Schools and hobby clubs teach drive lines with kits that pupils of about ten and up build themselves and then run on the floor. Teachers ask for a four-track crawler vehicle kit: slow enough to watch, able to walk over books and boards, and open enough that pupils can see how power reaches the tracks. It runs straight at the flick of a switch and needs no steering or remote control. Pupils may later replace its top dressing with a light body shell of their own. It runs on carpet, hard floors and dry, gritty ground. Children will hold a track still, put a cell in backwards and lean on it, and none of this may ruin it.

The maker is a general plastics and light-metal firm. It has moulding, forming, machining, press, printing and finishing shops, an assembly bench, and the usual stockists for motors, fasteners, bearings and bar.

| Need | Target or limit |
|---|---|
| Yearly volume | 20,000 kits |
| Size, ready to run | within 220 x 120 x 110 mm |
| Mass with cells | at most 320 g |
| Supply | two AA cells, 3 V, about 1 W running |
| Speed | 40 to 70 mm/s |
| Body shell carried | 30 g |
| Clearance between the tracks | at least 20 mm |
| Uneven ground | 12 mm block under any one track, all four still bearing |
| Slope | 20 degrees |
| Hand loads | 20 N down on top, 15 N on a track, 10 N on the switch |
| Abuse | survives a held track; a reversed cell makes no contact |
| Building | screwdriver and hands; no glue or soldering by the pupil |
| Cell change | without tools |
| Standard | IEC 62115, electric toys |
| Factory cost | at most 9 euros, tooling apart |

---

**What the ground asks for**

A 12 mm block under one track decides the layout. With tracks 84 mm apart, one side of an axle must rise by asin(12/84) = 8.2° against the other. If both axles were fixed to the deck, one track would hang in the air. Springs at four corners would cure that, but they add pieces and let the gear meshes move. I let the front axle roll freely about the propeller shaft and hold the rear one level under two legs of the deck. The vehicle then stands on three points, and because the roll axis is also the shaft's axis, rolling doesn't disturb the gears. I allow 13° each way.

Each track must also pitch. I make it a triangle with the sprocket on top and two road wheels 24.7 mm below, swinging about its axle. The front wheels are 72.2 mm apart and the rear ones 50.4 mm. With the block's edge midway between its wheels, the shorter unit tilts by up to asin(12/25.2) = 28°, and by more as it climbs on. The stops stand at 35° nose up and 15° nose down. The axles are 110 mm apart.

**One motor, and how slow**

One motor for each track would steer, but nobody asked for steering. It would mean four motors and four reductions, and the 9 euros rule that out. One 130-size motor drives both axles through a shaft under the deck, where pupils can see it.

At the brief's limits, 350 g with the shell on 20° needs 0.35 × 9.81 × sin 20° = 1.2 N, or 13 mN·m at the sprockets' 11.35 mm pitch radius. Speed sets the ratio. Four spur stages (9:36, 10:36, 10:36, 10:42) and a 12:14 bevel pair make 254:1. With the motor at about 11,500 rpm under load, the axles turn at 45 rpm and the belts run at 54 mm/s. At 0.9 efficiency a stage, the motor's rated 0.7 mN·m gives 0.7 × 254 × 0.9⁵ = 105 mN·m at the axles, eight times the need. A worm would save stages, but it would thrust on the motor's small bearings and hide the lesson.

That surplus is a danger when a child holds a track. A stalled motor gives about 3.5 mN·m, so the propeller shaft would see 3.5 × 218 × 0.9⁴ = 0.50 N·m. On the last gear's 10.5 mm pitch radius that is 48 N, and on a module 0.5 tooth 4.8 mm wide, with a form factor of 0.24, about 83 MPa. Acetal doesn't bear that. I put a slip clutch inside the last gear: three sprung arms that leave twelve notches at 0.14 N·m. The tooth then sees 13 N and 23 MPa. The motor's rated torque makes 0.10 N·m at that shaft, so the clutch holds in normal use. A motor with a built-in PTC protector covers a jam inside the gearbox itself.

**Shafts and axles**

All driven shafts are 3 mm hexagon bar, sawn, chamfered and plated. The hexagon carries torque without pins or keys, and the front pinion can slide on it. Each axle housing is an ABS case with two tubes, open below for its bevel gears and closed by a screwed cover against grit. The axle turns at 45 rpm in brass eyelets. At the front, the housing's nose pin turns in the end plate and its neck in the gearbox's socket.

The track's sleeve swings on the axle tube, which is 6.5 mm outside. With 15 N at the track's centre, the bending moment where the tube steps down is 15 × (42 − 20.2) = 327 N·mm. Over a section modulus of 23 mm³ that is 14 MPa, without counting the steel axle inside. Two keys on the tube stop the swing. The same 15 N at the belt's far corner, 57 mm out, gives 0.85 N·m, which is about 18 MPa of bearing pressure on the keys' flanks. ABS yields near 40 MPa, so the keys hold; the tube's sharp step needs a fillet.

**Tracks that a pupil can fit**

Link tracks would need 132 links a kit. I use one-piece TPE belts, moulded endless and 4 mm short, so that they stretch on and need no tensioner. I estimate 4 N of tension, with the belt jumping its teeth at about 12 N. Each frame is two ABS halves that shut in the sprocket and wheels with one screw and two pegs. The sprocket's socket grips the axle and has a floor that stops on the axle's end, so pushing the unit home sets its running gap.

**Plastic, metal and money**

At 20,000 a year, moulding gives ribs, bosses, snaps and bearings in one shot. Bent sheet would need extra brackets and screws. Structure is ABS, and gears, sprockets and wheels are acetal, which runs dry on steel and ABS. Walls are mostly 1.3 to 1.6 mm with 0.6 to 1° of draft. The cost aim makes me share pieces: one cluster gear serves three times, and both ends use the same end plate, axle cover, axle gear, pinion and shaft. The electrical terminals are stamped phosphor bronze, clipped over the deck's walls.

**Cells, switch and leads**

The cells lie side by side in a well toward the tail, balancing the motor in front. Each plus contact sits 0.5 mm behind ribs, so a cell's pip reaches it and a flat end can't. Ribs also stand above the front terminals, so that nothing laid across them shorts the cells. The slide switch opens the bridge between the cells. Two leads, 1.3 mm over the insulation, pass horns on the gearbox and end in plug-on terminals 8 and 10 mm wide. The wide one doesn't enter the narrow seat. We solder leads and coils before packing.

**Building it**

The switch goes into the deck first, then the front end plate, the front axle, the closed gearbox, the propeller shaft, and the rear axle with its plate. The motor seats on crush ribs, and a cradle snaps over it. Track units are pressed on with the axle's far end backed up. Cells, lid and roll cage come last. There are 20 tapping screws in all. The lid snaps open by hand for a cell change. With two screws out the cage comes off, and a body shell can use the same pads.

**Check against the brief**

- Size: met, 197.5 x 105.6 x 99.5 mm.
- Mass: met on estimate, 266 g with cells. A few per cent more would still pass.
- Supply: two AA cells, met. At about 0.3 A it draws 0.9 W, to be measured.
- Speed: met by calculation, 54 mm/s.
- Shell: 30 g is in the slope's load. Met.
- Clearance: met, 24.7 mm under the gear cover.
- Block: met with the block fully under a track, 8.2° of 13° roll. As a track climbs onto the block or drives off it, its unit can meet a swing stop and one end of its belt goes light; how well all four bear there is to be tested. If one lifts, the stop that its unit meets, 35° climbing on or 15° driving off, must open further.
- Slope: torque met; grip to be tested.
- Ground: covers shield the bevel gears; grit and carpet fibres in the open track frames are to be tested.
- Open drive: shaft and tracks show, but the gears only during building; whether that is enough is to be asked of the buyer.
- Hand loads: keys met by calculation for 15 N up or along a track. Tubes not shown: 15 N up at the belt's outer edge makes 20 MPa, and sideways at the track's foot 15 × 37.8 / 23 = 25 MPa, before the step's notch. They need a sum with the fillet, then a test. Also to be tested are the roll stops at 15 N, the cage at 20 N and the switch at 10 N.
- Held track: to be tested. The clutch may slip anywhere from 0.11 to 0.19 N·m, and the low end is close to the 0.10 N·m of the motor's rated torque. With one track held, its belt can see 0.14 × 14/12 × 0.9 / 0.01135 = 13 N, and 18 N at 0.19 N·m, so it may jump teeth before the clutch slips. The arms must be thinned until every clutch slips below 0.13 N·m, the belt's 12 N; the slope needs only 0.013 N·m there. The bevel teeth, at 34 MPa when it slips at 0.14 N·m, need a fatigue sum.
- Reversed cell: met by the ribs.
- Building: no glue or soldering, met. The hand force for the press fits is to be tested; if it is too high, the sprockets' 2.91 mm sockets must widen.
- Cell change: met.
- IEC 62115: to be tested.
- Volume: met by the choice of moulding and stamping.
- Cost: not costed, so the 9 euros stay open until all pieces are priced. One motor and the shared pieces serve it. The unequal swing stops, and the arrows and apex openings in the outer faces, work against it, since they make the frame halves handed and the kit needs eight different ones.

I also accept that there are no differentials, so the tracks can't run at different speeds, and that the belts' moulded corners leave the run slightly uneven.

design.py (build123d, millimetres) builds the pieces and their assembly, and ends with product, the parts list, where each made piece names the folder of its shop programs. Part 1 of 3:

FILE: design.py
"""Four-track crawler kit: one 130 motor drives four swinging track units through a propeller shaft and two axles.

x runs from the nose to the tail, y to the vehicle's right, z up.
"""

import math
from functools import cache

from build123d import *


# Moulding and fits
WALL, THIN = 1.6, 1.3
DRAFT, FINE = 1, 0.6  # degrees: walls; ribs, bores and seats
PLAY, LEAD_IN, THRUST_GAP = 0.2, 0.3, 0.05
HEX_AF, HEX_SLIDE, HEX_PRESS, HEX_LAND = 3, 3.12, 2.91, 2.5  # hexagon bar, drawn to h9; bores that slide and that grip on it
HEX_GRIP = 6  # straight length of the sprocket's and the axle pinion's sockets
SCREW_PILOT, SCREW_CLEAR, SCREW_BOSS = 2.05, 2.9, 5.2  # 2.6 mm tapping screws
SMALL_PILOT, SMALL_CLEAR, SMALL_BOSS = 1.55, 2.3, 5.2  # 2 mm tapping screws

# Axes
AXLE_X, AXLE_Z, DECK_Z, TRACK_Y = 55, 37.8, 61.4, 42
ROLL, NOSE_UP, NOSE_DOWN, LID_OPEN, SWITCH_TRAVEL = 13, 35, 15, 115, 11

# Track units; x along the unit, y up from the axle, z across from the belt's middle
WHEEL_DROP, UNIT_HALF, FRAME_R, RIM_Z, FACE_Z = 24.7, 10.8, 7.4, 6.3, 9.2
FRONT = dict(span=36.1, links=36, window=(23.4, 7.4, 10.5), heights=(-23.8, -19.4, -7.9), well=-20.8, hump=6.8, peg=(20.3, -8.4))
REAR = dict(span=25.2, links=30, window=(15.4, 4.7, 8.9), heights=(-24.7, -20, -9.5), well=-21.8, hump=6.5, peg=(15.5, -9))
WELL_D, WELL_Z, PEG_D, PEG_L, PEG_POST = 5.9, 6, 2, 2.5, 4.6
ARROW_GAP, ARROW_L, ARROW_HALF, ARROW_Y, ARROW_DEEP = 2, 4, 2.3, -22.4, 0.7
APEX_NOTCH = [(2.6, 75), (5.7, 72), (5.5, 100), (5.1, 125), (4.9, 148), (2.6, 148)]  # radius, angle from the tail
HUB_D, HUB_BORE, HUB_BOSS, WHEEL_BORE, WEB = 6.5, 6.7, 9.3, 2.7, 1.6
WHEEL_R, SPROCKET_R, WHEEL_HALF, SPROCKET_HALF = 11.3, 11, 4.2, 9.8
SPROCKET_TEETH, TOOTH_H, TOOTH_ROOT, TOOTH_TIP, TOOTH_HALF = 11, 1.9, 2.4, 1.3, 1.5
END_HOLE = (2.3, 3.6)  # in the floor of the sprocket's socket, which stops on the axle's end
SLEEVE_D, SLEEVE_Z = 10.7, 21.5
SLEEVE_BORE = 6.95  # at its mouth; it runs on past the axle tube's end, as far as the sprocket's hub
KEY_W, KEY_R, KEY_L = 1.8, 4.1, 10.2  # two keys on each axle tube stop the swing
LUG_H, LUG_ROOT, LUG_TIP = 12.3, (4, 14, 18.6), (1.4, 14.3, 17.4)  # half length, z from, z to
KEEL_W, KEEL_R = 2.5, 6.7
# A belt is drawn at its moulded length, into its wheels. They stretch it by 4 mm (2 %) to the sprocket's pitch of 6.46; in TPE of 88 Shore A
# that is 4 N of tension, and it jumps teeth at 12 N
BELT_W, BELT_T, BELT_R, HINGE_T = 17.4, 1.6, 10.6, 0.7
PITCH_R = BELT_R + HINGE_T / 2
BAR_L, BAR_W, BAR_H, GROOVE_AT, GROOVE_W, SLIT_L = 13.6, 2.4, 0.9, 1.75, 1, 1.8
WINDOW_L, WINDOW_W, WINDOW_AT = 3.3, 3.8, -2.9
TREAD_POCKET, TREAD_DEEP = [(-1.7, 2.9), (-1.7, 7.6), (-3.5, 7.6), (-3.1, 4.4)], 0.5
PIT_L, PIT_W, PIT_Z = 1.5, 0.8, 7.6
HORN_L, HORN_H, HORN_Z = 2.3, 1.6, (4.6, 5.9)

# Axles; x from the axle toward the gearbox, z up from the axle
AXLE_L, PROP_L, SHAFT_CHAMFER = 100, 92, 0.35
CASE_X, CASE_HALF, CASE_Z, CASE_R, ROOF_Z = (-16.1, 18.4), 10.7, (-7.7, 8.9), 2.6, 7.5
COLLAR_D, COLLAR_Y, TUBE_ROOT, TUBE_NECK, TUBE_D, TUBE_Y, TUBE_END = 14.3, 12, 9, 7.4, 6.5, 20.2, 31.5
EYELET_D, EYELET_BORE, EYELET_L, EYELET_RIM, EYELET_T, EYELET_SEAT = 4.2, 3.55, 4, 6, 0.4, 4.3  # the sprocket keeps it in
TUBE_THROAT = 3.65  # it backs up the axle beside the gear
TUBE_BORE = [(0, CASE_HALF - 2), (TUBE_THROAT / 2, CASE_HALF - 2), (EYELET_SEAT / 2, TUBE_END - EYELET_L), (EYELET_SEAT / 2, TUBE_END), (0, TUBE_END)]
NECK_ROOT, NECK_STEP, NECK_D, NECK_END = 11.1, 20.8, 8.4, 24.2
JOURNAL_D, JOURNAL_BORE, SHOULDER_D = 5.6, 5.8, 6.7
BULKHEAD_X, BULKHEAD_LOW, THRUST_D = (8.5, 10.7), -4.4, 8  # the pinion's second bearing, close behind its teeth
NECK_BORE = [(0, BULKHEAD_X[0]), (JOURNAL_BORE / 2, BULKHEAD_X[0]), (JOURNAL_BORE / 2, NECK_END), (0, NECK_END)]
NOSE_PIN, NOSE_PIN_L, NOSE_BLOCK = 4.4, 4.4, (1.8, 4)
WING_X, WING = (-7.1, -5), [(9.5, 0), (12.6, 0), (21.5, 4.7), (21.5, CASE_Z[1]), (9.5, CASE_Z[1])]
COVER_SCREW, COVER_SEAT, COVER_PAD = (11.6, 7.6), -3.6, 3.9
BEVEL_M, PINION_TEETH, CROWN_TEETH, BEVEL_R = 1, 12, 14, 7.2  # the teeth bear 34 MPa when the clutch slips against one jammed axle
PINION_TOE, PINION_BACK, PINION_CORE, SOCKET_X, CROWN_TOE, CROWN_BACK = 4.1, 8, 2, 8.8, 3.6, 7.8
GATE_NOTCH_W, GATE_NOTCH_DEEP = 2, 0.6  # it sinks the axle gear's gate below the thrust face

# Gearbox; x across the vehicle, y up from the propeller shaft, z along the vehicle
MODULE, PRESSURE, SHIFT, BACKLASH = 0.5, 20, 0.2, 0.07
MOTOR_TEETH, SMALL_TEETH, LARGE_TEETH, OUTPUT_TEETH = 9, 10, 36, 42
MESHES = [(MOTOR_TEETH, LARGE_TEETH), (SMALL_TEETH, LARGE_TEETH), (SMALL_TEETH, LARGE_TEETH), (SMALL_TEETH, OUTPUT_TEETH)]
FIRST_STAGE, STAGE, _, LAST_STAGE = (MODULE * sum(mesh) / 2 for mesh in MESHES)
PIN_OFFSET, PIN_D, PIN_L, PIN_Z, PIN_BOSS = 4.2, 2, 20, -21.5, 4.2
PIN_VENT = 1.5  # each pin's seat is open to the rear face
PIN_LOW, PIN_RISE = math.sqrt(LAST_STAGE**2 - PIN_OFFSET**2), math.sqrt(STAGE**2 - (2 * PIN_OFFSET) ** 2)
PINS = [(-PIN_OFFSET, PIN_LOW + 2 * PIN_RISE), (PIN_OFFSET, PIN_LOW + PIN_RISE), (-PIN_OFFSET, PIN_LOW)]
MOTOR_Y = PINS[0][1] + math.sqrt(FIRST_STAGE**2 - PIN_OFFSET**2)
CLUSTER_HUB, CLUSTER_HUB_L, WHEEL_W, PINION_W, CLUSTER_STEP, CLUSTER_Z = 3.9, 2.8, 1.9, 5.3, 2.4, -15.7
CLUSTER_BORE, MOTOR_PINION_W, PINION_FLOOR, PINION_VENT, PINION_PRESS = 2.15, 7, 1, 1, 0.09  # the pinion's floor stops on the shaft's end
OUTPUT_Z, OUTPUT_W, OUTPUT_HUB, OUTPUT_SHOULDER = -8.5, 4.8, (-8.3, 12.2), -3
# Slip clutch in the output gear: three spring arms leave its notches at 0.14 N m, under a third of the stalled motor's torque.
# The arms then bear 37 MPa
CLUTCH_NM, CLUTCH_ARMS, NOTCHES, LAND_R, NOTCH_DEEP, CLUTCH_RIM, CLUTCH_WEB = 0.14, 3, 12, 7.9, 0.55, 18.8, 1.45
SPRING_ARM_R, SPRING_ARM_T, SPOKE_W, PILOT_SWEEP, NOSE_AT, NOSE_FLAT, NOSE_FLANKS = 7.2, (1.55, 1.05), 2, 22, 83, 0.3, (60, 20)
SPRING_ARM_FILLETS = (0.5, 0.8)  # outside and inside each arm's root
CLUSTER_NOTCH_W = 1.2  # a notch in the hub's end sinks the cluster gear's gate below the thrust face
OUTPUT_DIMPLE, OUTPUT_GATE_R = 2.4, 5.8  # a dimple in the web does the same for the output gear's gate
BOX_FRONT, BOX_SPLIT, BOX_REAR, BOX_HALF, BOX_WALL, BOX_DISC = -22.6, -6.3, -0.4, 15.3, 1.4, 11.4
MOUNT_Z, MOUNT_HALF, MOUNT_Y, MOUNT_POCKET, BRIDGE_HALF, COLLAR_L = -17.9, 10.6, (31.5, 47.9), 6.6, 2.7, 3
TRAY_L, TRAY_Y = 10.5, 35.4
CRUSH_W, CRUSH, CRUSH_ANGLES = 1.2, 0.04, (215, 325)  # two ribs in the tray and one in the collar grip the can
LEAD_HORN, LEAD_HORN_T = [(11.5, 37.6), (15.3, 39.2), (15.3, 41.6), (11.5, 40.2)], 2  # a horn on each side of the case guides a lead
HEAD_HALF, HEAD_Y, HEAD_R = 12, 49.3, 5.8
TOP_SCREW, LOW_SCREW = (9, 44.1), (13.9, 4.8)
BARB_Y, BARB_Z, BARB_H = (38.4, 40.9), -20.3, 0.9
CRADLE_PAD, CRADLE_BOW = (3, 0.8), 0.2  # two pads bow the cradle's wall, which presses the motor home with 4 N
EAR_HALF, EAR_Z, EAR_T, EAR_R, GUSSET = 26.2, (-23.1, -4.7), 2, 4.2, 7.3
SOCKET_D, REAR_BOSS = 11.2, (9, 4)  # the front axle's neck turns in the socket; rear boss: diameter, end
DRUM_R, DRUM_SLOT = 13.1, (8.4, 1.7, 200, 45)  # slot: radius, width, from, sweep
MOTOR_D, MOTOR_FLATS, MOTOR_L, MOTOR_CAP, BELL_INSET = 20.1, 15.1, 25, 5, 0.5  # FA-130 outline
MOTOR_SHAFT, MOTOR_SHAFT_L, MOTOR_BOSS, MOTOR_BOSS_H = 2, 9.4, 6.15, 1.6
BELL_BOSS, BELL_BOSS_H, BELL_FLAT, BELL_VENT = 10, 2.3, 4.1, (3.4, 0.9, 205, 50)  # vent: radius, width, from, sweep
MOTOR_TAB_X, MOTOR_TAB = 4, (2, 3)  # two tabs lie under the end bell
MOTOR_PINION_Z = BOX_FRONT + MOTOR_SHAFT_L + PINION_FLOOR - MOTOR_PINION_W
ARM_X, ARM_Y, ARM_END, CRADLE_LOW, RING_D, FINGER_X = (10.3, 11.9), (36.9, 44.8), -18.1, 35.7, 12.6, 14.7

# Deck; z from its top
NOSE_X, TAIL_X, DECK_HALF, WAIST, SKIRT_Z, EDGE_Z = -72.9, 75.6, 28.6, 24.6, -5.8, -0.7
FRONT_END, REAR_START, FRONT_WAIST, REAR_WAIST = -8.6, 11.1, (-32, -28.7), (15.2, 31, 33.6)
WELL_NECK, BRIDGE_X = 20.5, (-10.1, 12.6)
BUMPER_X, BUMPER_Y, BUMPER_Z, BUMPER_LINK, BUMPER_PANEL = (-80.9, -75.2), 14.1, 1, 26.6, 0.3
PLATFORM_X, PLATFORM_HALF, PLATFORM_Z, PLATFORM_R = (-65.6, -62.5), (22.3, 21.4), 8.1, 5.2
OPENING_X, OPENING_HALF, MOTOR_SLOT_X, MOTOR_SLOT_HALF, MOTOR_RECESS = -33.9, 15.8, -49.3, 9, 1
BOX_SCREW, PLATE_SCREW = (-17.8, 19.2), (5.1, 22.3)  # the latter from the end plate's back
TONGUE_X, TONGUE_HALF, TONGUE_L = (-70.6, -69.3), 3.2, 2.6
PAD_Z, PAD_T, PAD_IN, PAD_OUT, PAD_END, PAD_WEB_Z, PAD_GUSSET = 14.5, 1.7, 17.8, 32.2, 12.4, 8.4, 28.2
POST_AT, PAD_PEGS, PAD_PEG_D = (1.7, 28.8), [(-4.6, 26.4), (8, 26.4)], 2.3
RAIL_D, RAIL_Z, RAIL = 4.3, 0.9, [(-35.2, 26.5), (-30.5, 44.3), (33.4, 44.3), (37.8, 26.5)]
LEG_X, LEG_Y, LEG_FLOOR = (51.4, 65), 18.4, -11.2
ROLL_STOP_X, ROLL_STOP_Y = (-4.8, 6.6), (23, 25.4)  # from the front axle
CELL_D, CELL_L, CELL_Y, CELL_Z = 14.3, 50.3, 7.6, 6.95  # AA
WELL_HALF, WELL_H, CHEEK_H, FINGER_NOTCH = 15.6, 11, 7.4, (41, 57.7, 3.2)
CLIP_WALL, CLIP_TOP, CLIP_Z, FRONT_WALL_X, REAR_WALL_X, SLOT_W = 1.7, 10.5, -5.3, 6.6, 64.2, 1.3
WELL_X, GUARD_Z = 5.2, 13  # ribs on both sides of each front terminal stand above it, so that nothing laid across can short the cells
PLUS_RECESS = 0.5  # a plus contact lies so far behind its ribs: a cell's pip reaches it, its flat end doesn't
MARK_X, MARK_L, MARK_W, MARK_Z = (20, 51), 5, 1, -0.6  # plus and minus in the well's floor
HOUSE_HALF, HOUSE_H, HOUSE_HOLE, HOUSE_MARK, PILLAR = 17.9, 9.8, (70.9, 13.9, 4), 2.7, (61.8, 65.4, 18.8)
HINGE_Y, HINGE_Z, HINGE_D, HINGE_X, HOOK_X, HINGE_RAIL = -18.1, 12.4, 2.8, (24.8, 47.2), (31.5, 41.3), (-22.4, -20.6, 9.2)
HINGE_STOP, HINGE_LIP, HINGE_PLAY = 2, -0.5, 0.05  # tops of the rail and the lip from the hinge's axis; forced past its stop, the lid unclips
HINGE_FOOT = -23.8
LATCH_X, LATCH_Z, LATCH_BARB, LATCH_WINDOW = (30, 35.2), 9.1, 0.9, (27.3, 37.8, 21)

# Battery lid, in the deck's coordinates
LID_X, LID_TAB_X, LID_TOP, LID_FLAT, LID_R, LID_T, LID_END_R = (13.2, 65.8), 10.5, 16.3, 8.3, 9, 1.35, 3.1
LID_MID, LID_SLOT, LID_TRIANGLE, LID_WINDOW = 37.3, (16.8, 3.5, 3.4), (12.2, 18.7, 7.4), (12.6, 10, 13.6)
LID_EDGE_X, LID_FLANGE, LID_RIBS, LOOP_Y, LOOP_BAR = 60.9, 17.9, (14.7, 59.9), (17.3, 18.9), 1.6
GRIP_Y, GRIP_H, GRIP_R = 22.4, 3.5, 3  # the latch's finger lip

# Roll cage, in the deck's coordinates
BAR_D, BAR_Y, BAR_PATH = 4.5, 14.9, [(-70.1, 0), (-63.4, 14.5), (-21.8, 31.3), (-4.2, 33.2)]
CAGE_T, CAGE_H, CAGE_X, CAGE_HALF, CAGE_R = 1.4, 22.8, (-70.7, -60.9), (24.1, 21.7), 8.9
CAGE_SIDE = [(-73.5, 0), (-10.8, 0), (-10.5, PAD_Z), (9.9, PAD_Z), (9.7, CAGE_H), (-4.7, CAGE_H), (-43, 6.5), (-73.5, 6.5)]
HOOP_Z, HOOP_HALF, HOOP_X = 35.9, (20.9, 16.6), [(-3.2, 9.7), (-6.6, 1.8)]
LAMP_Y, LAMP_X, LAMP_R = 10.2, (-4.4, 1.7), (0.9, 2.2)
STEP_X, STEP_T, TIE_X, CROSSBAR_D = (-59.4, -53.1), 1.8, (-37.8, -33.6), 4
HOOD_X, HOOD_END, HOOD_HALF, HOOD_Z, HOOD_LIP, HOOD_LEG = (-55, -51.2), -29.4, (10.5, 10), (17.9, 26.9), 23.6, 2.1
LOUVRE_X, LOUVRE_PITCH, LOUVRE = -43.4, 3, (14.3, 1.4)
POST_D, POST_Z, CAGE_PAD_X = 5.2, 23.1, (-6.8, 11.5)

# End plates; x across, y up from the roll axis, z outward
PLATE_T, PLATE_HALF, PLATE_R, PLATE_NECK, PLATE_RIM, PLATE_PANEL, DOME_D, DOME_Z = 2, 26.2, 10.8, 14.5, 1.4, 0.7, 20.6, 4
SHELF_Y, SHELF_T, SHELF_L, FLAP_X, FLAP_H = DECK_Z + SKIRT_Z - AXLE_Z, 2.3, 9.8, (15.2, 25), 2.4
SHELF_MID = 11.4  # at the tail the shelf keeps the slider and its terminals in
PLATE_KEY, PLATE_KEY_W, PLATE_KEY_H = 18, 2, 2.5  # two keys place each plate in the deck's skirt
PLATE_X = (NOSE_X - 0.1, TAIL_X + 0.1)

# Switch and contacts
SWITCH_Y, KNOB_X, KNOB_D, KNOB_BORE, KNOB_Z = 9.4, 80.5, 5.6, 2.5, 12.6
SLIDER_X, SLIDER_Y, SLIDER_WEB, SLIDER_TOP, ARM_HALF, ARM_Z = (66.6, 73.8), (-14.5, 6.7), 68.8, 8, 2.6, (0.1, 3.1)
GUIDE_X, GUIDE_Z = 66.5, 4  # the slider runs on this plastic rail, clear of the terminals
DETENT_X, DETENT_T, DETENT_Y, DETENT_H, DETENT_RAMP = (71.7, 73.6), 1.25, -4.9, 0.8, 25  # it takes 3 to 5 N to leave on or off
STRIP_T, STRIP_R, CLIP_GAP = 0.3, 0.6, 1.6
TERMINAL_W, TERMINAL_TURNS, CLIP_BACK = 13, [90, 90], CLIP_GAP - 2 * STRIP_R
PLUS_W, MINUS_W = 8, 10  # each lead's terminal is its plug; the wide one doesn't go into the narrow seat
SPRING_LEGS, TERMINAL_EYE = [11.5, CLIP_BACK, 8.5], (1.2, 1.8)  # eye: diameter, from the short leg's end
SWITCH_LEGS, SWITCH_NECK = [14.5, CLIP_BACK, 8.5], 12
DIMPLE_D, DIMPLE_H = 3, 0.6  # it meets a cell's pip or centres a coil
DIMPLE_AT = CLIP_Z + STRIP_R + SWITCH_LEGS[0] - CELL_Z
FRONT_DIMPLE_AT = CELL_Z - (CLIP_TOP - STRIP_R - SPRING_LEGS[0])
PILOT_D, PILOT_AT, FRONT_PILOT_AT = 1.8, 8, 3.5  # the die's pilot hole
WIPER_W, WIPER_FINGER, WIPER_FORK = 10, 3.2, 0.9  # a finger is wider than the gap between the terminals
WIPER_LEGS, WIPER_TURNS = [2.5, CLIP_BACK, 1.2, 9.4, 1.2], [90, 90, -15, 43]
WIPER_FREE, CLIP_FREE = 3.5, 2.5  # degrees of preload
SPRING_D, SPRING_WIRE, SPRING_COILS, SPRING_FREE = 5.4, 0.5, 3, 7.5  # 3 to 5 N on a cell
CLIP_GRIP = (CLIP_WALL - CLIP_GAP) / 2
SPRING_X, SWITCH_X = FRONT_WALL_X + CLIP_WALL - CLIP_GRIP + STRIP_T, REAR_WALL_X + CLIP_GRIP - STRIP_T
SPRING_L = SWITCH_X - SPRING_X - DIMPLE_H - CELL_L

SIDES = (1, -1)
CUT = Mode.SUBTRACT


def polar(radius, degrees):
    return radius * math.cos(math.radians(degrees)), radius * math.sin(math.radians(degrees))


def slope(length, degrees):
    return length * math.tan(math.radians(degrees))


def outline(points, radius=0):
    """A polygon; a point's third number is its own corner radius."""
    turning = sum(a[0] * b[1] - a[1] * b[0] for a, b in zip(points, [*points[1:], points[0]]))
    with BuildSketch() as sketch:
        Polygon(*[p[:2] for p in (points if turning > 0 else points[::-1])], align=None)
        for x, y, *own in points:
            if r := (own or [radius])[0]:
                fillet(sketch.vertices().sort_by_distance((x, y, 0))[0], r)
    return sketch.sketch


def about_x(half):
    return [*half, *[(x, -y, *r) for x, y, *r in half[::-1] if y]]


def about_y(half):
    return [*half, *[(-x, y, *r) for x, y, *r in half[::-1] if x]]


def rect(x0, x1, y0, y1, radius=0):
    return outline([(x0, y0), (x1, y0), (x1, y1), (x0, y1)], radius)


def disc(diameter, x=0, y=0):
    with BuildSketch() as sketch:
        with Locations((x, y)):
            Circle(diameter / 2)
    return sketch.sketch


def hexagon(across_flats):
    with BuildSketch() as sketch:
        RegularPolygon(across_flats / 2, 6, major_radius=False)
    return sketch.sketch


def grown(shape, amount, kind=Kind.ARC):
    with BuildSketch() as sketch:
        add(shape)
        offset(amount=amount, kind=kind)
    return sketch.sketch


def prism(shape, start, end, draft=DRAFT, mode=Mode.ADD, edge=0, plane=Plane.XY):
    """Extrudes a sketch from start to end along the plane's normal; it narrows by the draft, and its far edge is rounded."""
    base, way = plane.offset(start), plane.z_dir * math.copysign(1, end - start)
    solids = []
    for face in (base * shape).faces():
        solid = Solid.extrude(face, way * abs(end - start))
        if draft:
            walls = [f for f in solid.faces() if abs(f.normal_at().dot(way)) < 0.5]
            solid = solid.draft(walls, Plane(base.origin, z_dir=way), draft)
        if edge:
            solid = solid.fillet(edge, solid.faces().sort_by(Axis(base.origin, way))[-1].edges())
        solids.append(solid)
    return Part(solids) if mode == Mode.PRIVATE else add(solids, mode=mode)


def across(shape, y0, y1, mode=Mode.ADD):
    """A side view (x, z), extruded from y0 to y1."""
    return prism(shape, -y0, -y1, 0, mode, plane=Plane.XZ)


def along(shape, x0, x1, mode=Mode.ADD, lean=0):
    """An end view (y, z), extruded from x0 to x1; leaning toward +x, a wall has draft on both faces."""
    return prism(shape, 0, x1 - x0, 0, mode, plane=Plane((x0, 0, 0), (0, 1, 0), (1, 0, -slope(1, lean))))


def tapered(low, z0, high, z1, mode=Mode.ADD):
    return loft([Pos(0, 0, z0) * low, Pos(0, 0, z1) * high], ruled=True, mode=mode)


def turned(profile, plane=Plane.XY, mode=Mode.ADD):
    """Revolves (radius, height) points about the plane's normal."""
    return revolve(plane * (Plane.XZ * outline(profile)), Axis(plane.origin, plane.z_dir), mode=mode)


def bore(diameter, mouth, end, x=0, y=0, draft=FINE):
    """A cored hole with a lead-in at its mouth."""
    way, r = math.copysign(1, end - mouth), diameter / 2
    turned([(0, mouth), (r + LEAD_IN, mouth), (r, mouth + way * LEAD_IN), (r - slope(abs(end - mouth), draft), end), (0, end)], Plane((x, y, 0)), CUT)


def hexagon_bore(across_flats, ends):
    """A straight land on each side of z = 0, from which the bore opens out to its ends."""
    for end in ends:
        land = math.copysign(HEX_LAND, end)
        prism(hexagon(across_flats), 0, land, 0, CUT)
        prism(hexagon(across_flats), land, end, -FINE, CUT)


def hexagon_socket(across_flats, floor, mouth):
    """A blind bore: a straight land at its floor, from which it opens out to a lead-in."""
    way, lead = math.copysign(1, mouth - floor), HEX_AF * 0.7
    prism(hexagon(across_flats), floor, floor + way * HEX_GRIP, 0, CUT)
    prism(hexagon(across_flats), floor + way * HEX_GRIP, mouth, -FINE, CUT)
    turned([(0, mouth), (lead, mouth), (0, mouth - way * lead)], mode=CUT)


def tube(points, diameter, bend):
    with BuildLine() as path:
        FilletPolyline(*points, radius=bend)
    return sweep(Plane(points[0], z_dir=path.line % 0) * disc(diameter), path.line, mode=Mode.PRIVATE)


# Track units


def triangle(unit):
    return [(0, 0), (-unit["span"], -WHEEL_DROP), (unit["span"], -WHEEL_DROP)]


def frame_window(unit):
    (wide, top, foot), (low, knee, high) = unit["window"], unit["heights"]
    rise = unit["well"] - low
    flank = math.atan2(rise, foot) + math.asin(unit["hump"] / math.hypot(foot, rise))
    return outline(about_y([(0, low + foot * math.tan(flank), unit["hump"]), (foot, low), (wide, low), (wide, knee), (top, high)]), 0.6)


def swing_notch(nose):
    """The room in which one of the axle tube's keys moves; its two flanks are the swing stops."""
    ends = (-nose * NOSE_UP, nose * NOSE_DOWN)
    flanks = [[tuple(Vector(r, side * nose * KEY_W / 2).rotate(Axis.Z, end))[:2] for r in (2, 2 * KEY_R)] for end, side in zip(ends, (-1, 1))]
    return outline([*flanks[0], *flanks[1][::-1]]) & disc(2 * (KEY_R + PLAY))


def apex_notch(nose):
    """The opening beside the sprocket's bearing."""
    return outline([polar(r, 90 - nose * (a - 90)) for r, a in APEX_NOTCH])


def frame_half(unit, nose, inner):
    """Half of a track frame with its face toward +z and the vehicle's nose toward nose * x."""
    shape, window = outline(triangle(unit)), frame_window(unit)
    wheels, pegs = triangle(unit)[1:], [(side * unit["peg"][0], unit["peg"][1]) for side in SIDES]
    wide, hub_z = unit["window"][0], WEB / 2 + PLAY
    with BuildPart() as half:
        # Face plate with its rim, and the window's wall, which clears the wheels
        prism(grown(shape, FRAME_R), RIM_Z, UNIT_HALF, edge=0.8)
        prism(grown(shape, FRAME_R - 1.3), RIM_Z, FACE_Z, mode=CUT)
        prism(grown(window, THIN), FACE_Z, 0)
        prism(window, UNIT_HALF, 0, mode=CUT)
        prism(disc(2 * (SPROCKET_R + TOOTH_H + 0.4)), 0, WHEEL_HALF + 0.5, mode=CUT)
        for side in SIDES:
            prism(rect(side * (unit["span"] - WHEEL_R - 0.5), side * unit["span"], -WHEEL_DROP - FRAME_R, 0), 0, WHEEL_HALF + 0.5, mode=CUT)
        # Bearing bosses; one screw and two pegs join the halves
        for x, y in triangle(unit):
            prism(disc(HUB_BOSS, x, y), FACE_Z, hub_z, FINE)
        for x, y in wheels:
            bore(HUB_BORE, hub_z, UNIT_HALF, x, y)
        prism(disc(WELL_D + 2.3, 0, unit["well"]), FACE_Z, WELL_Z - THIN, FINE)
        prism(disc(SCREW_BOSS, 0, unit["well"]), WELL_Z - THIN, 0, FINE)
        prism(disc(WELL_D, 0, unit["well"]), UNIT_HALF, WELL_Z, mode=CUT)
        bore(SCREW_PILOT if inner else SCREW_CLEAR, 0, WELL_Z, 0, unit["well"])
        for x, y in pegs:
            prism(disc(PEG_POST, x, y), FACE_Z, 0, FINE)
            if inner:
                prism(disc(PEG_D, x, y), 0, -PEG_L, edge=LEAD_IN)
                prism(disc(PEG_D, x, y), UNIT_HALF, WALL, FINE, CUT)
            else:
                bore(PEG_D + PLAY, 0, UNIT_HALF, x, y)
        back = nose * (wide + ARROW_GAP)
        arrow = outline([(back, ARROW_Y - ARROW_HALF), (back, ARROW_Y + ARROW_HALF), (back + nose * ARROW_L, ARROW_Y)], 0.2)
        prism(arrow, UNIT_HALF, UNIT_HALF - ARROW_DEEP, 0, CUT)
        if inner:
            # The keel runs on to the frame's face
            prism(disc(SLEEVE_D), UNIT_HALF, SLEEVE_Z, FINE)
            prism(rect(-KEEL_W / 2, KEEL_W / 2, -KEEL_R, -HUB_BOSS / 2), UNIT_HALF, SLEEVE_Z, FINE)
            if unit is FRONT:
                loft([Plane.XZ.offset(-y) * rect(-x, x, z0, z1) for y, (x, z0, z1) in ((3, LUG_ROOT), (LUG_H, LUG_TIP))])
            bore(SLEEVE_BORE, SLEEVE_Z, SPROCKET_HALF)
            for turn in (0, 180):
                prism(Rot(0, 0, turn) * swing_notch(nose), SLEEVE_Z, SLEEVE_Z - KEY_L - LEAD_IN, FINE, CUT)
        else:
            prism(apex_notch(nose), UNIT_HALF, hub_z, FINE, CUT)
            bore(HUB_BORE + 0.2, UNIT_HALF, FACE_Z)
        bore(HUB_BORE, hub_z, UNIT_HALF)
    return half.part


def make_front_left_outer_frame():
    return frame_half(FRONT, -1, False)


def make_front_right_outer_frame():
    return frame_half(FRONT, 1, False)


def make_front_left_inner_frame():
    return frame_half(FRONT, 1, True)


def make_front_right_inner_frame():
    return frame_half(FRONT, -1, True)


def make_rear_left_outer_frame():
    return frame_half(REAR, -1, False)


def make_rear_right_outer_frame():
    return frame_half(REAR, 1, False)


def make_rear_left_inner_frame():
    return frame_half(REAR, 1, True)


def make_rear_right_inner_frame():
    return frame_half(REAR, -1, True)


def wheel_profile(radius, half_length):
    """Hub, web and rim on one side of the middle plane."""
    hub, rim = HUB_D / 2 - slope(half_length, FINE), slope(WHEEL_HALF, DRAFT)
    return [(0, half_length), (hub - LEAD_IN, half_length), (hub, half_length - LEAD_IN), (HUB_D / 2, WEB / 2), (radius - WEB, WEB / 2, 0.4),
            (radius - WEB + rim, WHEEL_HALF), (radius - rim, WHEEL_HALF, 0.3), (radius, 0)]


def make_road_wheel():
    with BuildPart() as wheel:
        turned(about_x(wheel_profile(WHEEL_R, UNIT_HALF)))
        for side in SIDES:
            prism(disc(WHEEL_BORE), side * UNIT_HALF, 0, FINE, CUT)
    return wheel.part


def make_sprocket():
    """The blind end of its socket is toward +z, away from the vehicle."""
    tooth = outline(about_y([(TOOTH_ROOT / 2, SPROCKET_R - 0.5), (TOOTH_ROOT / 2, SPROCKET_R), (TOOTH_TIP / 2, SPROCKET_R + TOOTH_H, 0.3)]))
    floor, (hole, mouth) = AXLE_L / 2 - TRACK_Y, END_HOLE
    with BuildPart() as sprocket:
        turned(about_x(wheel_profile(SPROCKET_R, SPROCKET_HALF)))
        with PolarLocations(0, SPROCKET_TEETH):
            prism(tooth, -TOOTH_HALF, TOOTH_HALF, 0)
        hexagon_socket(HEX_PRESS, floor, -SPROCKET_HALF)
        turned([(0, floor), (hole / 2, floor), (hole / 2, floor + 0.8), (mouth / 2, SPROCKET_HALF), (0, SPROCKET_HALF)], mode=CUT)
    return sprocket.part


def belt_stations(unit, shift):
    """A place on the pitch line for each link: x the way the belt runs, y outward. A window lies over the sprocket's top."""
    lean, side = math.degrees(math.atan2(WHEEL_DROP, unit["span"])), math.hypot(WHEEL_DROP, unit["span"])
    runs = [(0, lean), (side, 0), (0, 180 - lean), (2 * unit["span"], 0), (0, 180 - lean), (side, 0), (0, lean)]
    length = sum(run for run, _ in runs) + 2 * math.pi * PITCH_R
    places = []
    for link in range(unit["links"]):
        left, centre, facing = (link * length / unit["links"] + shift - WINDOW_AT) % length, Vector(), 90
        for run, wrap in runs:
            step = min(left, run or math.radians(wrap) * PITCH_R)
            centre += Vector(polar(step if run else 0, facing + 90))
            facing += 0 if run else math.degrees(step / PITCH_R)
            left -= step
        out = Vector(polar(1, facing))
        places.append(Location(Plane(centre + out * PITCH_R, x_dir=out.rotate(Axis.Z, 90), z_dir=(0, 0, -1))))
    return places


def both_edges(length, z0, z1):
    return rect(-length / 2, length / 2, z0, z1) + rect(-length / 2, length / 2, -z1, -z0)


def belt(unit):
    """A belt as it lies on its wheels. It bends at a thin hinge behind each bar, so that its tension pulls the moulded corners flat to 0.5 mm."""
    shape, inside = outline(triangle(unit)), BELT_R - PITCH_R
    top, pocket_at = inside + BELT_T, TREAD_POCKET[-1][0]

    def on_each_link(shift, view, low, high, mode, draft=0):
        feature = prism(view, -low, -high, draft, Mode.PRIVATE, plane=Plane.XZ)
        with Locations(belt_stations(unit, shift)):
            add(feature, mode=mode)

    with BuildPart() as band:
        prism(grown(shape, BELT_R + BELT_T) - grown(shape, BELT_R), -BELT_W / 2, BELT_W / 2, 0)
        on_each_link(GROOVE_AT, rect(-GROOVE_W / 2, GROOVE_W / 2, -BELT_W, BELT_W), inside + HINGE_T, top + 1, CUT)
        on_each_link(GROOVE_AT, both_edges(GROOVE_W, BELT_W / 2 - SLIT_L, BELT_W), inside - 0.5, top, CUT)
        on_each_link(WINDOW_AT, rect(-WINDOW_L / 2, WINDOW_L / 2, -WINDOW_W / 2, WINDOW_W / 2), inside - 0.5, top + 0.5, CUT)
        pockets = [outline([(s - pocket_at, side * w) for s, w in TREAD_POCKET]) for side in SIDES]
        on_each_link(pocket_at, pockets[0] + pockets[1], top - TREAD_DEEP, top + 0.5, CUT)
        on_each_link(0, both_edges(PIT_L, PIT_Z - PIT_W / 2, PIT_Z + PIT_W / 2), top - TREAD_DEEP, top + 0.5, CUT)
        on_each_link(0, rect(-BAR_W / 2, BAR_W / 2, -BAR_L / 2, BAR_L / 2), top - PLAY, top + BAR_H, Mode.ADD, 10)
        on_each_link(0, both_edges(HORN_L, *HORN_Z), inside + PLAY, inside - HORN_H, Mode.ADD, 5)
    return band.part


def make_front_belt():
    return belt(FRONT)


def make_rear_belt():
    return belt(REAR)


# Gears


def flank(teeth, module, shift, beyond=0):
    """(radius, half the tooth's angle) at the root, and at the start, middle and tip of the involute."""
    alpha, pitch = math.radians(PRESSURE), module * teeth / 2
    base, root, tip = pitch * math.cos(alpha), pitch + module * (shift - 1.25), pitch + module * (shift + 1) + beyond
    start = max(base, root + 0.05)

    def half(radius):
        angle = math.acos(base / radius)
        thick = (math.pi / 2 + 2 * shift * math.tan(alpha) - BACKLASH / module) / teeth
        return math.degrees(thick + math.tan(alpha) - alpha - math.tan(angle) + angle)

    return [(root, half(start)), *[(r, half(r)) for r in (start, (start + tip) / 2, tip)]]


def tooth_shape(points):
    """A tooth or a gap about the x axis, from the four points of one flank."""
    other = [(x, -y) for x, y in points]
    with BuildSketch() as sketch:
        with BuildLine():
            Polyline(points[1], points[0], other[0], other[1])
            ThreePointArc(*points[1:])
            ThreePointArc(*other[1:])
            Line(points[3], other[3])
        make_face()
    return sketch.sketch


@cache
def spur(teeth, shift):
    (root, wide), *involute = flank(teeth, MODULE, shift)
    tooth = tooth_shape([polar(root - 0.1, wide), *[polar(*p) for p in involute]])
    with BuildSketch() as sketch:
        Circle(root)
        with PolarLocations(0, teeth):
            add(tooth)
    return sketch.sketch


def bevel(teeth, mate, toe, back, first_gap=0):
    """A straight bevel gear with its apex at the origin."""
    cone, pitch = math.atan2(teeth, mate), BEVEL_M * teeth / 2
    face, outside = math.tan(cone + math.atan(2 / math.hypot(teeth, mate))), min(pitch + BEVEL_M * math.cos(cone), BEVEL_R)
    virtual = teeth / math.cos(cone)
    points = [polar(r, 180 / virtual - half) for r, half in flank(virtual, BEVEL_M, 0, beyond=0.2)]
    points[0] = (points[0][0], min(points[0][1], points[1][1] - 0.01))
    heel = Vector(pitch, 0, BEVEL_M * mate / 2)
    sections = [Plane(heel * k, (math.cos(cone), 0, -math.sin(cone)), heel) * tooth_shape([(k * (u - BEVEL_M * virtual / 2), k * v) for u, v in points])
        for k in (0.5, 1.3)]
    with BuildPart() as gear:
        turned([(0, toe), (toe * face, toe), (outside, outside / face), (outside, back), (0, back)])
        gap = loft(sections, ruled=True, mode=Mode.PRIVATE)
        with PolarLocations(0, teeth, first_gap):
            add(gap, mode=CUT)
    return gear.part


def make_motor_pinion():
    """Its chamfered end leads it through the gearbox's wall and into mesh."""
    (root, _), *_, (tip, _) = flank(MOTOR_TEETH, MODULE, SHIFT)
    with BuildPart() as pinion:
        prism(spur(MOTOR_TEETH, SHIFT), 0, MOTOR_PINION_W, 0)
        turned([(root + 0.4, MOTOR_PINION_W), (tip + 0.1, MOTOR_PINION_W), (tip + 0.1, MOTOR_PINION_W - 0.8)], mode=CUT)
        bore(MOTOR_SHAFT - PINION_PRESS, 0, MOTOR_PINION_W - PINION_FLOOR, draft=0)
        prism(disc(PINION_VENT), 0, MOTOR_PINION_W, 0, CUT)
    return pinion.part


def make_cluster_gear():
    with BuildPart() as gear:
        prism(spur(LARGE_TEETH, -SHIFT), 0, WHEEL_W, 0)
        prism(spur(SMALL_TEETH, SHIFT), WHEEL_W, WHEEL_W + PINION_W, 0)
        prism(disc(CLUSTER_HUB), 0, -CLUSTER_HUB_L, FINE)
        bore(CLUSTER_BORE + 2 * slope(CLUSTER_HUB_L, FINE), -CLUSTER_HUB_L, 0)
        prism(disc(CLUSTER_BORE), 0, WHEEL_W + PINION_W, 0, CUT)
        prism(rect(0, CLUSTER_HUB, -CLUSTER_NOTCH_W / 2, CLUSTER_NOTCH_W / 2), -CLUSTER_HUB_L, GATE_NOTCH_DEEP - CLUSTER_HUB_L, 0, CUT)
    return gear.part


def clutch_tooth(foot, tip, more=0):
    """A nose of the clutch hub, or with more the notch that it sits in; its steep flank takes the forward drive."""
    steep, gentle = (NOTCH_DEEP / slope(1, angle) for angle in NOSE_FLANKS)
    runs = [(foot, -more), (LAND_R, -more), (tip, steep - more), (tip, steep + NOSE_FLAT + more), (LAND_R, steep + NOSE_FLAT + gentle + more),
        (foot, steep + NOSE_FLAT + gentle + more)]
    return [polar(radius, NOSE_AT + math.degrees(run / LAND_R)) for radius, run in runs]


def make_output_gear():
    """A cup that turns on the clutch hub, with notches inside its rim."""
    floor, back = OUTPUT_W + THRUST_GAP, OUTPUT_W + THRUST_GAP + CLUTCH_WEB
    with BuildSketch() as pocket:
        Circle(LAND_R)
        with PolarLocations(0, NOTCHES):
            add(outline(clutch_tooth(LAND_R - 0.3, LAND_R + NOTCH_DEEP, 0.02)))
    with BuildPart() as gear:
        prism(spur(OUTPUT_TEETH, -SHIFT), 0, OUTPUT_W, 0)
        prism(disc(CLUTCH_RIM), OUTPUT_W, back, edge=LEAD_IN)
        prism(pocket.sketch, 0, floor, 0, CUT)
        bore(JOURNAL_BORE, floor, back, draft=0)
        prism(disc(OUTPUT_DIMPLE, 0, OUTPUT_GATE_R), back, back - GATE_NOTCH_DEEP, 5, CUT)
    return gear.part


def make_clutch_hub():
    """Each spoke ends in a pilot that centres the output gear, and carries a tapered spring arm with a nose."""
    nose = clutch_tooth(SPRING_ARM_R - SPRING_ARM_T[1] / 2, LAND_R + NOTCH_DEEP - 0.05)
    start, end = -PILOT_SWEEP / 2, math.degrees(math.atan2(nose[-1][1], nose[-1][0]))
    angles, thick = (start, (start + end) / 2, end), (SPRING_ARM_T[0] + 0.1, sum(SPRING_ARM_T) / 2, SPRING_ARM_T[1] - 0.1)
    outer, inner = [polar(SPRING_ARM_R, a) for a in angles], [polar(SPRING_ARM_R - t, a) for a, t in zip(angles, thick)]
    with BuildSketch() as arm:
        with BuildLine():
            ThreePointArc(*outer)
            ThreePointArc(*inner)
            Line(outer[0], inner[0])
            Line(outer[2], inner[2])
        make_face()
        add(outline(nose))
        add(rect(0, SPRING_ARM_R - 1, -SPOKE_W / 2, SPOKE_W / 2))
        add((disc(2 * LAND_R - PLAY) - disc(2 * SPRING_ARM_R - 1)) & outline([(0, 0), polar(2 * LAND_R, start), polar(2 * LAND_R, -start)]))
        roots = polar(SPRING_ARM_R, -start), (SPRING_ARM_R - SPRING_ARM_T[0], SPOKE_W / 2)
        for root, radius in zip(roots, SPRING_ARM_FILLETS):
            fillet(arm.vertices().sort_by_distance((*root, 0))[0], radius)
    with BuildSketch() as star:
        Circle(SHOULDER_D / 2)
        with PolarLocations(0, CLUTCH_ARMS):
            add(arm.sketch)
    with BuildPart() as hub:
        prism(star.sketch, 0, OUTPUT_W, 0)
        prism(disc(SHOULDER_D), 0, OUTPUT_SHOULDER, FINE)
        prism(disc(JOURNAL_D), OUTPUT_SHOULDER, OUTPUT_HUB[0], FINE, edge=LEAD_IN)
        prism(disc(JOURNAL_D), OUTPUT_W, OUTPUT_HUB[1], FINE, edge=LEAD_IN)
        hexagon_bore(HEX_SLIDE, OUTPUT_HUB)
    return hub.part


def make_axle_pinion():
    """It runs in the housing's bulkhead, 3 mm from the middle of its teeth, and in the neck; the teeth stay within 0.2 of the axis."""
    with BuildPart() as pinion:
        add(bevel(PINION_TEETH, CROWN_TEETH, PINION_TOE, PINION_BACK))
        prism(disc(THRUST_D), PINION_BACK, BULKHEAD_X[0], 5)
        prism(disc(JOURNAL_D), BULKHEAD_X[0], NECK_END, FINE, edge=LEAD_IN)
        hexagon_socket(HEX_SLIDE, SOCKET_X, NECK_END)
        prism(disc(PINION_CORE), SOCKET_X, PINION_TOE, FINE, CUT)
    return pinion.part


def make_axle_gear():
    """Its short hub takes the thrust; its long hub leaves the end play."""
    half = CASE_HALF - WALL - PLAY
    with BuildPart() as gear:
        add(bevel(CROWN_TEETH, PINION_TEETH, CROWN_TOE, CROWN_BACK, 180 / CROWN_TEETH))
        prism(disc(JOURNAL_D + 0.2), CROWN_TOE, PLAY - half, FINE, edge=LEAD_IN)
        prism(disc(SHOULDER_D), CROWN_BACK, half + THRUST_GAP, edge=LEAD_IN)
        prism(disc(SHOULDER_D + 3.6) - disc(SHOULDER_D), CROWN_BACK, CROWN_BACK - 0.8, 0, CUT)
        hexagon_bore(HEX_SLIDE, (PLAY - half, half + THRUST_GAP))
        prism(rect(-GATE_NOTCH_W / 2, GATE_NOTCH_W / 2, 0, SHOULDER_D), half + THRUST_GAP, half + THRUST_GAP - GATE_NOTCH_DEEP, 0, CUT)
    return gear.part


def hexagon_shaft(length):
    corner, end = HEX_AF / math.sqrt(3), length / 2
    tip = corner - SHAFT_CHAMFER
    with BuildPart() as shaft:
        prism(hexagon(HEX_AF), -end, end, 0)
        turned(about_x([(0, end), (tip, end), (tip + 1, end - 1)]), mode=Mode.INTERSECT)
    return shaft.part

def make_axle_shaft():
    return hexagon_shaft(AXLE_L)


def make_propeller_shaft():
    return hexagon_shaft(PROP_L)


# Axles


def axle_case(inset=0):
    return rect(CASE_X[0] + inset, CASE_X[1] - inset, inset - CASE_HALF, CASE_HALF - inset, CASE_R - inset / 2)


def sideways(side):
    return Plane((0, 0, 0), (1, 0, 0), (0, side, 0))


def cover_pad(side, half):
    """The seat of a cover screw, open to the side."""
    x, y = COVER_SCREW
    return outline([(x - half, side * (y - half + PLAY), half - 1), (x + half, side * (y - half + PLAY), half - 1), (x + half, side * (CASE_HALF + 2)),
        (x - half, side * (CASE_HALF + 2))])


def axle_housing(nose, wings):
    """nose: how far the end plate stands from the axle."""
    with BuildPart() as housing:
        prism(axle_case(), 0, CASE_Z[1], edge=2)
        prism(axle_case(), 0, CASE_Z[0])
        for side in SIDES:
            turned([(0, CASE_HALF - 1), (COLLAR_D / 2, CASE_HALF - 1), (COLLAR_D / 2, COLLAR_Y - 0.5), (TUBE_ROOT / 2, COLLAR_Y, 1), (TUBE_NECK / 2, TUBE_Y),
                    (TUBE_D / 2, TUBE_Y), (TUBE_D / 2, TUBE_END - LEAD_IN), (TUBE_D / 2 - LEAD_IN, TUBE_END), (0, TUBE_END)], sideways(side))
            prism(rect(-KEY_R, KEY_R, -KEY_W / 2, KEY_W / 2), TUBE_Y - 0.5, TRACK_Y - SLEEVE_Z + KEY_L, FINE, edge=LEAD_IN, plane=sideways(side))
            if wings:
                blade = prism(rect(*WING_X, side * WING[0][0], side * WING[2][0]), 0, CASE_Z[1], FINE, Mode.PRIVATE)
                add(blade & along(outline([(side * y, z) for y, z in WING]), *CASE_X, Mode.PRIVATE))
        turned([(0, CASE_X[1] - 1), (NECK_ROOT / 2, CASE_X[1] - 1), (NECK_ROOT / 2, NECK_STEP - 0.1), (NECK_D / 2, NECK_STEP),
            (NECK_D / 2, NECK_END - LEAD_IN), (NECK_D / 2 - LEAD_IN, NECK_END), (0, NECK_END)], Plane.YZ)
        for side in SIDES:
            prism(rect(PLAY - nose, CASE_X[0] + 1, -NOSE_BLOCK[0], NOSE_BLOCK[0]), 0, side * NOSE_BLOCK[1])
        turned([(0, -nose + 1), (NOSE_PIN / 2, -nose + 1), (NOSE_PIN / 2, -nose - NOSE_PIN_L, 1.2), (0, -nose - NOSE_PIN_L)], Plane.YZ)
        # Gear room, bulkhead, cover bosses and shaft bores
        prism(axle_case(WALL), CASE_Z[0], ROOF_Z, FINE, CUT, edge=0.8)
        prism(rect(*BULKHEAD_X, -COVER_SCREW[1], COVER_SCREW[1]), ROOF_Z + 0.2, BULKHEAD_LOW, FINE)
        for side in SIDES:
            x, y = COVER_SCREW
            prism(disc(SMALL_BOSS - 0.4, x, side * y), ROOF_Z + 0.2, COVER_SEAT, FINE)
            prism(cover_pad(side, COVER_PAD + PLAY), CASE_Z[0], COVER_SEAT, mode=CUT)
            bore(SMALL_PILOT + 0.05, COVER_SEAT, ROOF_Z - 3, x, side * y)
            turned(TUBE_BORE, sideways(side), CUT)
        turned(NECK_BORE, Plane.YZ, CUT)
    return housing.part


def make_front_axle_housing():
    return axle_housing(-PLATE_X[0] - AXLE_X, False)


def make_rear_axle_housing():
    return axle_housing(PLATE_X[1] - AXLE_X, True)


def make_axle_cover():
    plate, under = axle_case(PLAY), CASE_Z[0] - WALL
    with BuildPart() as cover:
        prism(plate, CASE_Z[0], under, edge=0.8)
        lip = axle_case(WALL + PLAY) - axle_case(WALL + PLAY + THIN)
        prism(lip & rect(CASE_X[0], -CROWN_BACK - 2, -CASE_HALF, CASE_HALF), CASE_Z[0], CASE_Z[0] + THIN, 0)
        for side in SIDES:
            prism(cover_pad(side, COVER_PAD) & plate, CASE_Z[0], COVER_SEAT)
            prism(cover_pad(side, COVER_PAD - THIN), under, COVER_SEAT - THIN, mode=CUT)
            prism(disc(SMALL_CLEAR, COVER_SCREW[0], side * COVER_SCREW[1]), under, COVER_SEAT, 0, CUT)
    return cover.part


def shield():
    """The round end, and its two tangents up to the shelf."""
    top = SHELF_Y - SHELF_T
    half_angle = math.atan2(PLATE_NECK, top) - math.asin(PLATE_R / math.hypot(PLATE_NECK, top))
    return outline(about_y([(0, -PLATE_R / math.sin(half_angle), PLATE_R), (PLATE_NECK + math.tan(half_angle), top + 1)]))


def make_end_plate():
    low, top = SHELF_Y - SHELF_T, DECK_Z - AXLE_Z
    panel = grown(shield(), -PLATE_RIM) & rect(-PLATE_HALF, PLATE_HALF, -PLATE_R, low)
    with BuildPart() as plate:
        prism(shield() + rect(-PLATE_HALF, PLATE_HALF, low, top), 0, PLATE_T, 0)
        prism(shield() - grown(shield(), -THIN), 0, -THIN, 0)
        prism(panel & rect(-PLATE_HALF, PLATE_HALF, 0, top), PLATE_T, PLATE_T - PLATE_PANEL, 0, CUT)
        turned([(0, 1), (DOME_D / 2, 1), (DOME_D / 2, PLATE_T), (NOSE_PIN / 2 + 1.3, DOME_Z, 3), (0, DOME_Z)])
        turned([(NOSE_PIN / 2 + WALL, 0), (NOSE_PIN / 2 + WALL + 0.1, DOME_Z - 1.8), (DOME_D / 2 - 1.5, 0.6), (DOME_D / 2 - 1.5, 0)], mode=CUT)
        bore(NOSE_PIN + 0.35, 0, DOME_Z)
        # The shelf under the deck's end, with a screw ear and a flap on each side
        fall = slope(SHELF_L, FINE)
        along(outline([(low, 0), (low + slope(SHELF_MID, FINE), -SHELF_MID), (SHELF_Y, -SHELF_MID), (SHELF_Y, 0)]), -FLAP_X[0], FLAP_X[0])
        for side in SIDES:
            along(outline([(low, 0), (low - fall, -SHELF_L), (SHELF_Y, -SHELF_L), (SHELF_Y, 0)]), side * FLAP_X[0], side * PLATE_HALF)
            prism(rect(side * FLAP_X[0], side * FLAP_X[1], low - FLAP_H, low), -SHELF_L, THIN - SHELF_L, 0)
            across(disc(SCREW_CLEAR, side * PLATE_SCREW[1], -PLATE_SCREW[0]), low - 1, SHELF_Y, CUT)
            x, half = side * PLATE_KEY, PLATE_KEY_W / 2
            key = [(x - half, SHELF_Y), (x + half, SHELF_Y), (x + half, SHELF_Y + PLATE_KEY_H - 1), (x + half - 0.5, SHELF_Y + PLATE_KEY_H),
                (x - half + 0.5, SHELF_Y + PLATE_KEY_H), (x - half, SHELF_Y + PLATE_KEY_H - 1)]
            prism(outline(key), 0, -WALL, 3)
    return plate.part


# Gearbox


def gear_case(inset=0, low=0):
    half = BOX_HALF - inset
    corner = half - PIN_OFFSET
    return outline(about_y([(DRUM_R - inset, low), (half, LOW_SCREW[1]), (half, PINS[0][1] + corner, corner)]))


def screw_bosses(at, diameter=SMALL_BOSS):
    return disc(diameter, *at) + disc(diameter, -at[0], at[1])


def gear_room():
    return gear_case(BOX_WALL, -1) - screw_bosses(LOW_SCREW)


def rear_room():
    head = rect(BOX_WALL - HEAD_HALF, HEAD_HALF - BOX_WALL, PINS[0][1] - HEAD_R, HEAD_Y - BOX_WALL, HEAD_R - BOX_WALL)
    return gear_room() + head - screw_bosses(TOP_SCREW)


def cradle_window():
    return rect(BARB_Y[0] - PLAY / 2, BARB_Y[1] + PLAY / 2, BOX_FRONT - PLAY, BARB_Z)


def cluster_z(stage):
    return CLUSTER_Z + stage * CLUSTER_STEP


def pin_seat(mouth, floor, x, y):
    bore(PIN_D + 0.05 + 2 * slope(abs(floor - mouth), FINE), mouth, floor, x, y)


def motor_outline(more=0):
    return disc(MOTOR_D + 2 * more) & rect(-MOTOR_D, MOTOR_D, -MOTOR_FLATS / 2 - more, MOTOR_FLATS / 2 + more)


def make_gearbox_front():
    inside, socket_end = BOX_FRONT + WALL, NECK_STEP + PLAY - AXLE_X
    shoulder = OUTPUT_Z + OUTPUT_SHOULDER - PLAY
    with BuildPart() as case:
        prism(gear_case() + screw_bosses(LOW_SCREW), BOX_SPLIT, BOX_FRONT, FINE)
        prism(rect(-MOUNT_HALF, MOUNT_HALF, *MOUNT_Y, 3), MOUNT_Z, BOX_FRONT, FINE)
        prism(gear_room(), BOX_SPLIT, inside, FINE, CUT)
        prism(disc(2 * BOX_DISC) & rect(-BOX_HALF, BOX_HALF, -BOX_HALF, 1), inside, BOX_FRONT, 0)
        # The open top round the motor's pinion: two screw tubes and a bridge
        prism(rect(-MOUNT_HALF - PLAY, MOUNT_HALF + PLAY, MOUNT_Y[0] + 3, MOUNT_Y[1] + 1), BOX_SPLIT, MOUNT_Z, FINE, CUT)
        prism(rect(-MOUNT_POCKET, MOUNT_POCKET, MOUNT_Y[0], MOUNT_Y[1] - WALL, 1) - screw_bosses(TOP_SCREW, SMALL_BOSS + 0.9), MOUNT_Z, inside, FINE, CUT)
        prism(rect(-BRIDGE_HALF, BRIDGE_HALF, MOUNT_Y[1] - WALL, MOUNT_Y[1]), MOUNT_Z, BOX_SPLIT, FINE)
        prism(screw_bosses(TOP_SCREW, SMALL_BOSS + 0.8), MOUNT_Z, MOUNT_Z + 3, FINE)
        prism(screw_bosses(TOP_SCREW), MOUNT_Z + 3, BOX_SPLIT, FINE)
        # Motor seat: the FA-130 can lies on three crush ribs, and its 6.15 mm boss centres the pinion
        collar = (motor_outline(0.15 + THIN) - motor_outline(0.15)) & rect(-MOTOR_SLOT_HALF, MOTOR_SLOT_HALF, 0, MOTOR_D)
        prism(Pos(0, MOTOR_Y) * collar, BOX_FRONT, BOX_FRONT - COLLAR_L, FINE)
        tray = Pos(0, MOTOR_Y) * (motor_outline(0.15 + WALL) - motor_outline(0.15)) & rect(-BOX_HALF, BOX_HALF, 0, TRAY_Y)
        prism(tray, BOX_FRONT + 0.5, BOX_FRONT - TRAY_L, FINE)
        for angle, radius, length in [(90, MOTOR_FLATS / 2, COLLAR_L), *[(angle, MOTOR_D / 2, TRAY_L) for angle in CRUSH_ANGLES]]:
            rib = outline([(radius - CRUSH, 0), (radius + 0.6, 0), (radius + 0.6, -length), (radius + LEAD_IN, -length), (radius - CRUSH, 1 - length)])
            add(Pos(0, MOTOR_Y, BOX_FRONT) * Rot(0, 0, angle) * across(rib, -CRUSH_W / 2, CRUSH_W / 2, Mode.PRIVATE))
        bore(MOTOR_BOSS + 0.05, BOX_FRONT, inside, 0, MOTOR_Y, draft=0)
        # Bosses for the gear pins and the output gear
        for stage, (x, y) in enumerate(PINS):
            end = cluster_z(stage) - CLUSTER_HUB_L - PLAY
            prism(disc(PIN_BOSS, x, y), inside, end, FINE)
            pin_seat(end, PIN_Z - PLAY / 2, x, y)
        prism(disc(REAR_BOSS[0]), inside, shoulder, FINE)
        prism(disc(SOCKET_D + 0.3), BOX_FRONT, socket_end, FINE)
        bore(NECK_D + 0.35, socket_end, BOX_FRONT)
        bore(JOURNAL_BORE + 0.05, shoulder, BOX_FRONT)
        for side in SIDES:
            # Barb for the motor cradle, with its lead-in
            across(outline([(side * (MOUNT_HALF - 0.5), BOX_FRONT), (side * (MOUNT_HALF - 0.1), BOX_FRONT), (side * (MOUNT_HALF + BARB_H), BARB_Z - 0.4),
                (side * (MOUNT_HALF + BARB_H), BARB_Z), (side * (MOUNT_HALF - 0.5), BARB_Z)]), *BARB_Y)
            # Mounting ear with its rim and gusset
            plan = outline([(side * (BOX_HALF - 0.5), EAR_Z[0] + 1), (side * EAR_HALF, EAR_Z[0], 2), (side * EAR_HALF, EAR_Z[1], EAR_R),
                (side * (BOX_HALF + 0.4), EAR_Z[1]), (side * (BOX_HALF + 0.4), BOX_SPLIT), (side * (BOX_HALF - 0.5), BOX_SPLIT)])
            wedge = [(SHELF_Y, z) for z in EAR_Z] + [(SHELF_Y - EAR_T - slope(z - BOX_SCREW[0], FINE), z) for z in EAR_Z[::-1]]
            add(across(plan, 0, SHELF_Y, Mode.PRIVATE) & along(outline(wedge), -EAR_HALF, EAR_HALF, Mode.PRIVATE))
            across((plan - grown(plan, -THIN, Kind.INTERSECTION)) & rect(side * (BOX_HALF + 2), side * EAR_HALF, FRONT_END + 0.3, 0), SHELF_Y, SHELF_Y + THIN)
            prism(outline([(side * (BOX_HALF - 0.5), SHELF_Y), (side * (BOX_HALF + GUSSET), SHELF_Y), (side * (BOX_HALF + 0.6), SHELF_Y + 1.6, 3),
                (side * (BOX_HALF - 0.5), SHELF_Y + GUSSET)]), BOX_SPLIT, BOX_SPLIT - THIN, 0)
            across(disc(SCREW_CLEAR, side * BOX_SCREW[1], BOX_SCREW[0]), SHELF_Y - EAR_T - 1, SHELF_Y, CUT)
            # Seat for the gear cover's ear, and pilots for the case screws
            prism(rect(side * (LOW_SCREW[0] - 4), side * (LOW_SCREW[0] + 3), -1, LOW_SCREW[1] + 3), BOX_SPLIT, BOX_SPLIT - THIN, 0, CUT)
            bore(SMALL_PILOT + 0.1, BOX_SPLIT - THIN, MOUNT_Z, side * LOW_SCREW[0], LOW_SCREW[1])
            prism(disc(SMALL_CLEAR, side * LOW_SCREW[0], LOW_SCREW[1]), BOX_FRONT, MOUNT_Z, FINE, CUT)
            bore(SMALL_PILOT + 0.1, BOX_SPLIT, inside + 1, side * TOP_SCREW[0], TOP_SCREW[1])
    return case.part


def make_gearbox_rear():
    inside = BOX_REAR - WALL
    with BuildPart() as case:
        prism(gear_case() + rect(-HEAD_HALF, HEAD_HALF, PINS[0][1] - HEAD_R, HEAD_Y, HEAD_R) + screw_bosses(LOW_SCREW), BOX_SPLIT, BOX_REAR, FINE)
        prism(rear_room(), BOX_SPLIT, inside, FINE, CUT)
        prism(disc(2 * BOX_DISC) & rect(-BOX_HALF, BOX_HALF, -BOX_HALF, 1), inside, BOX_REAR, 0)
        for stage, (x, y) in enumerate(PINS):
            end = cluster_z(stage) + WHEEL_W + PINION_W + PLAY
            prism(disc(PIN_BOSS, x, y), inside, end, FINE)
            pin_seat(end, PIN_Z + PIN_L + PLAY / 2, x, y)
            bore(PIN_VENT, BOX_REAR, inside, x, y, draft=0)
        prism(disc(REAR_BOSS[0]), BOX_REAR, REAR_BOSS[1], edge=0.5)
        bore(JOURNAL_BORE, inside, REAR_BOSS[1])
        for side in SIDES:
            prism(outline([(side * x, y) for x, y in LEAD_HORN], 0.4), BOX_SPLIT, BOX_SPLIT + LEAD_HORN_T, 5)
            for x, y in (TOP_SCREW, LOW_SCREW):
                prism(disc(SMALL_CLEAR, side * x, y), BOX_REAR, BOX_SPLIT, FINE, CUT)
    return case.part
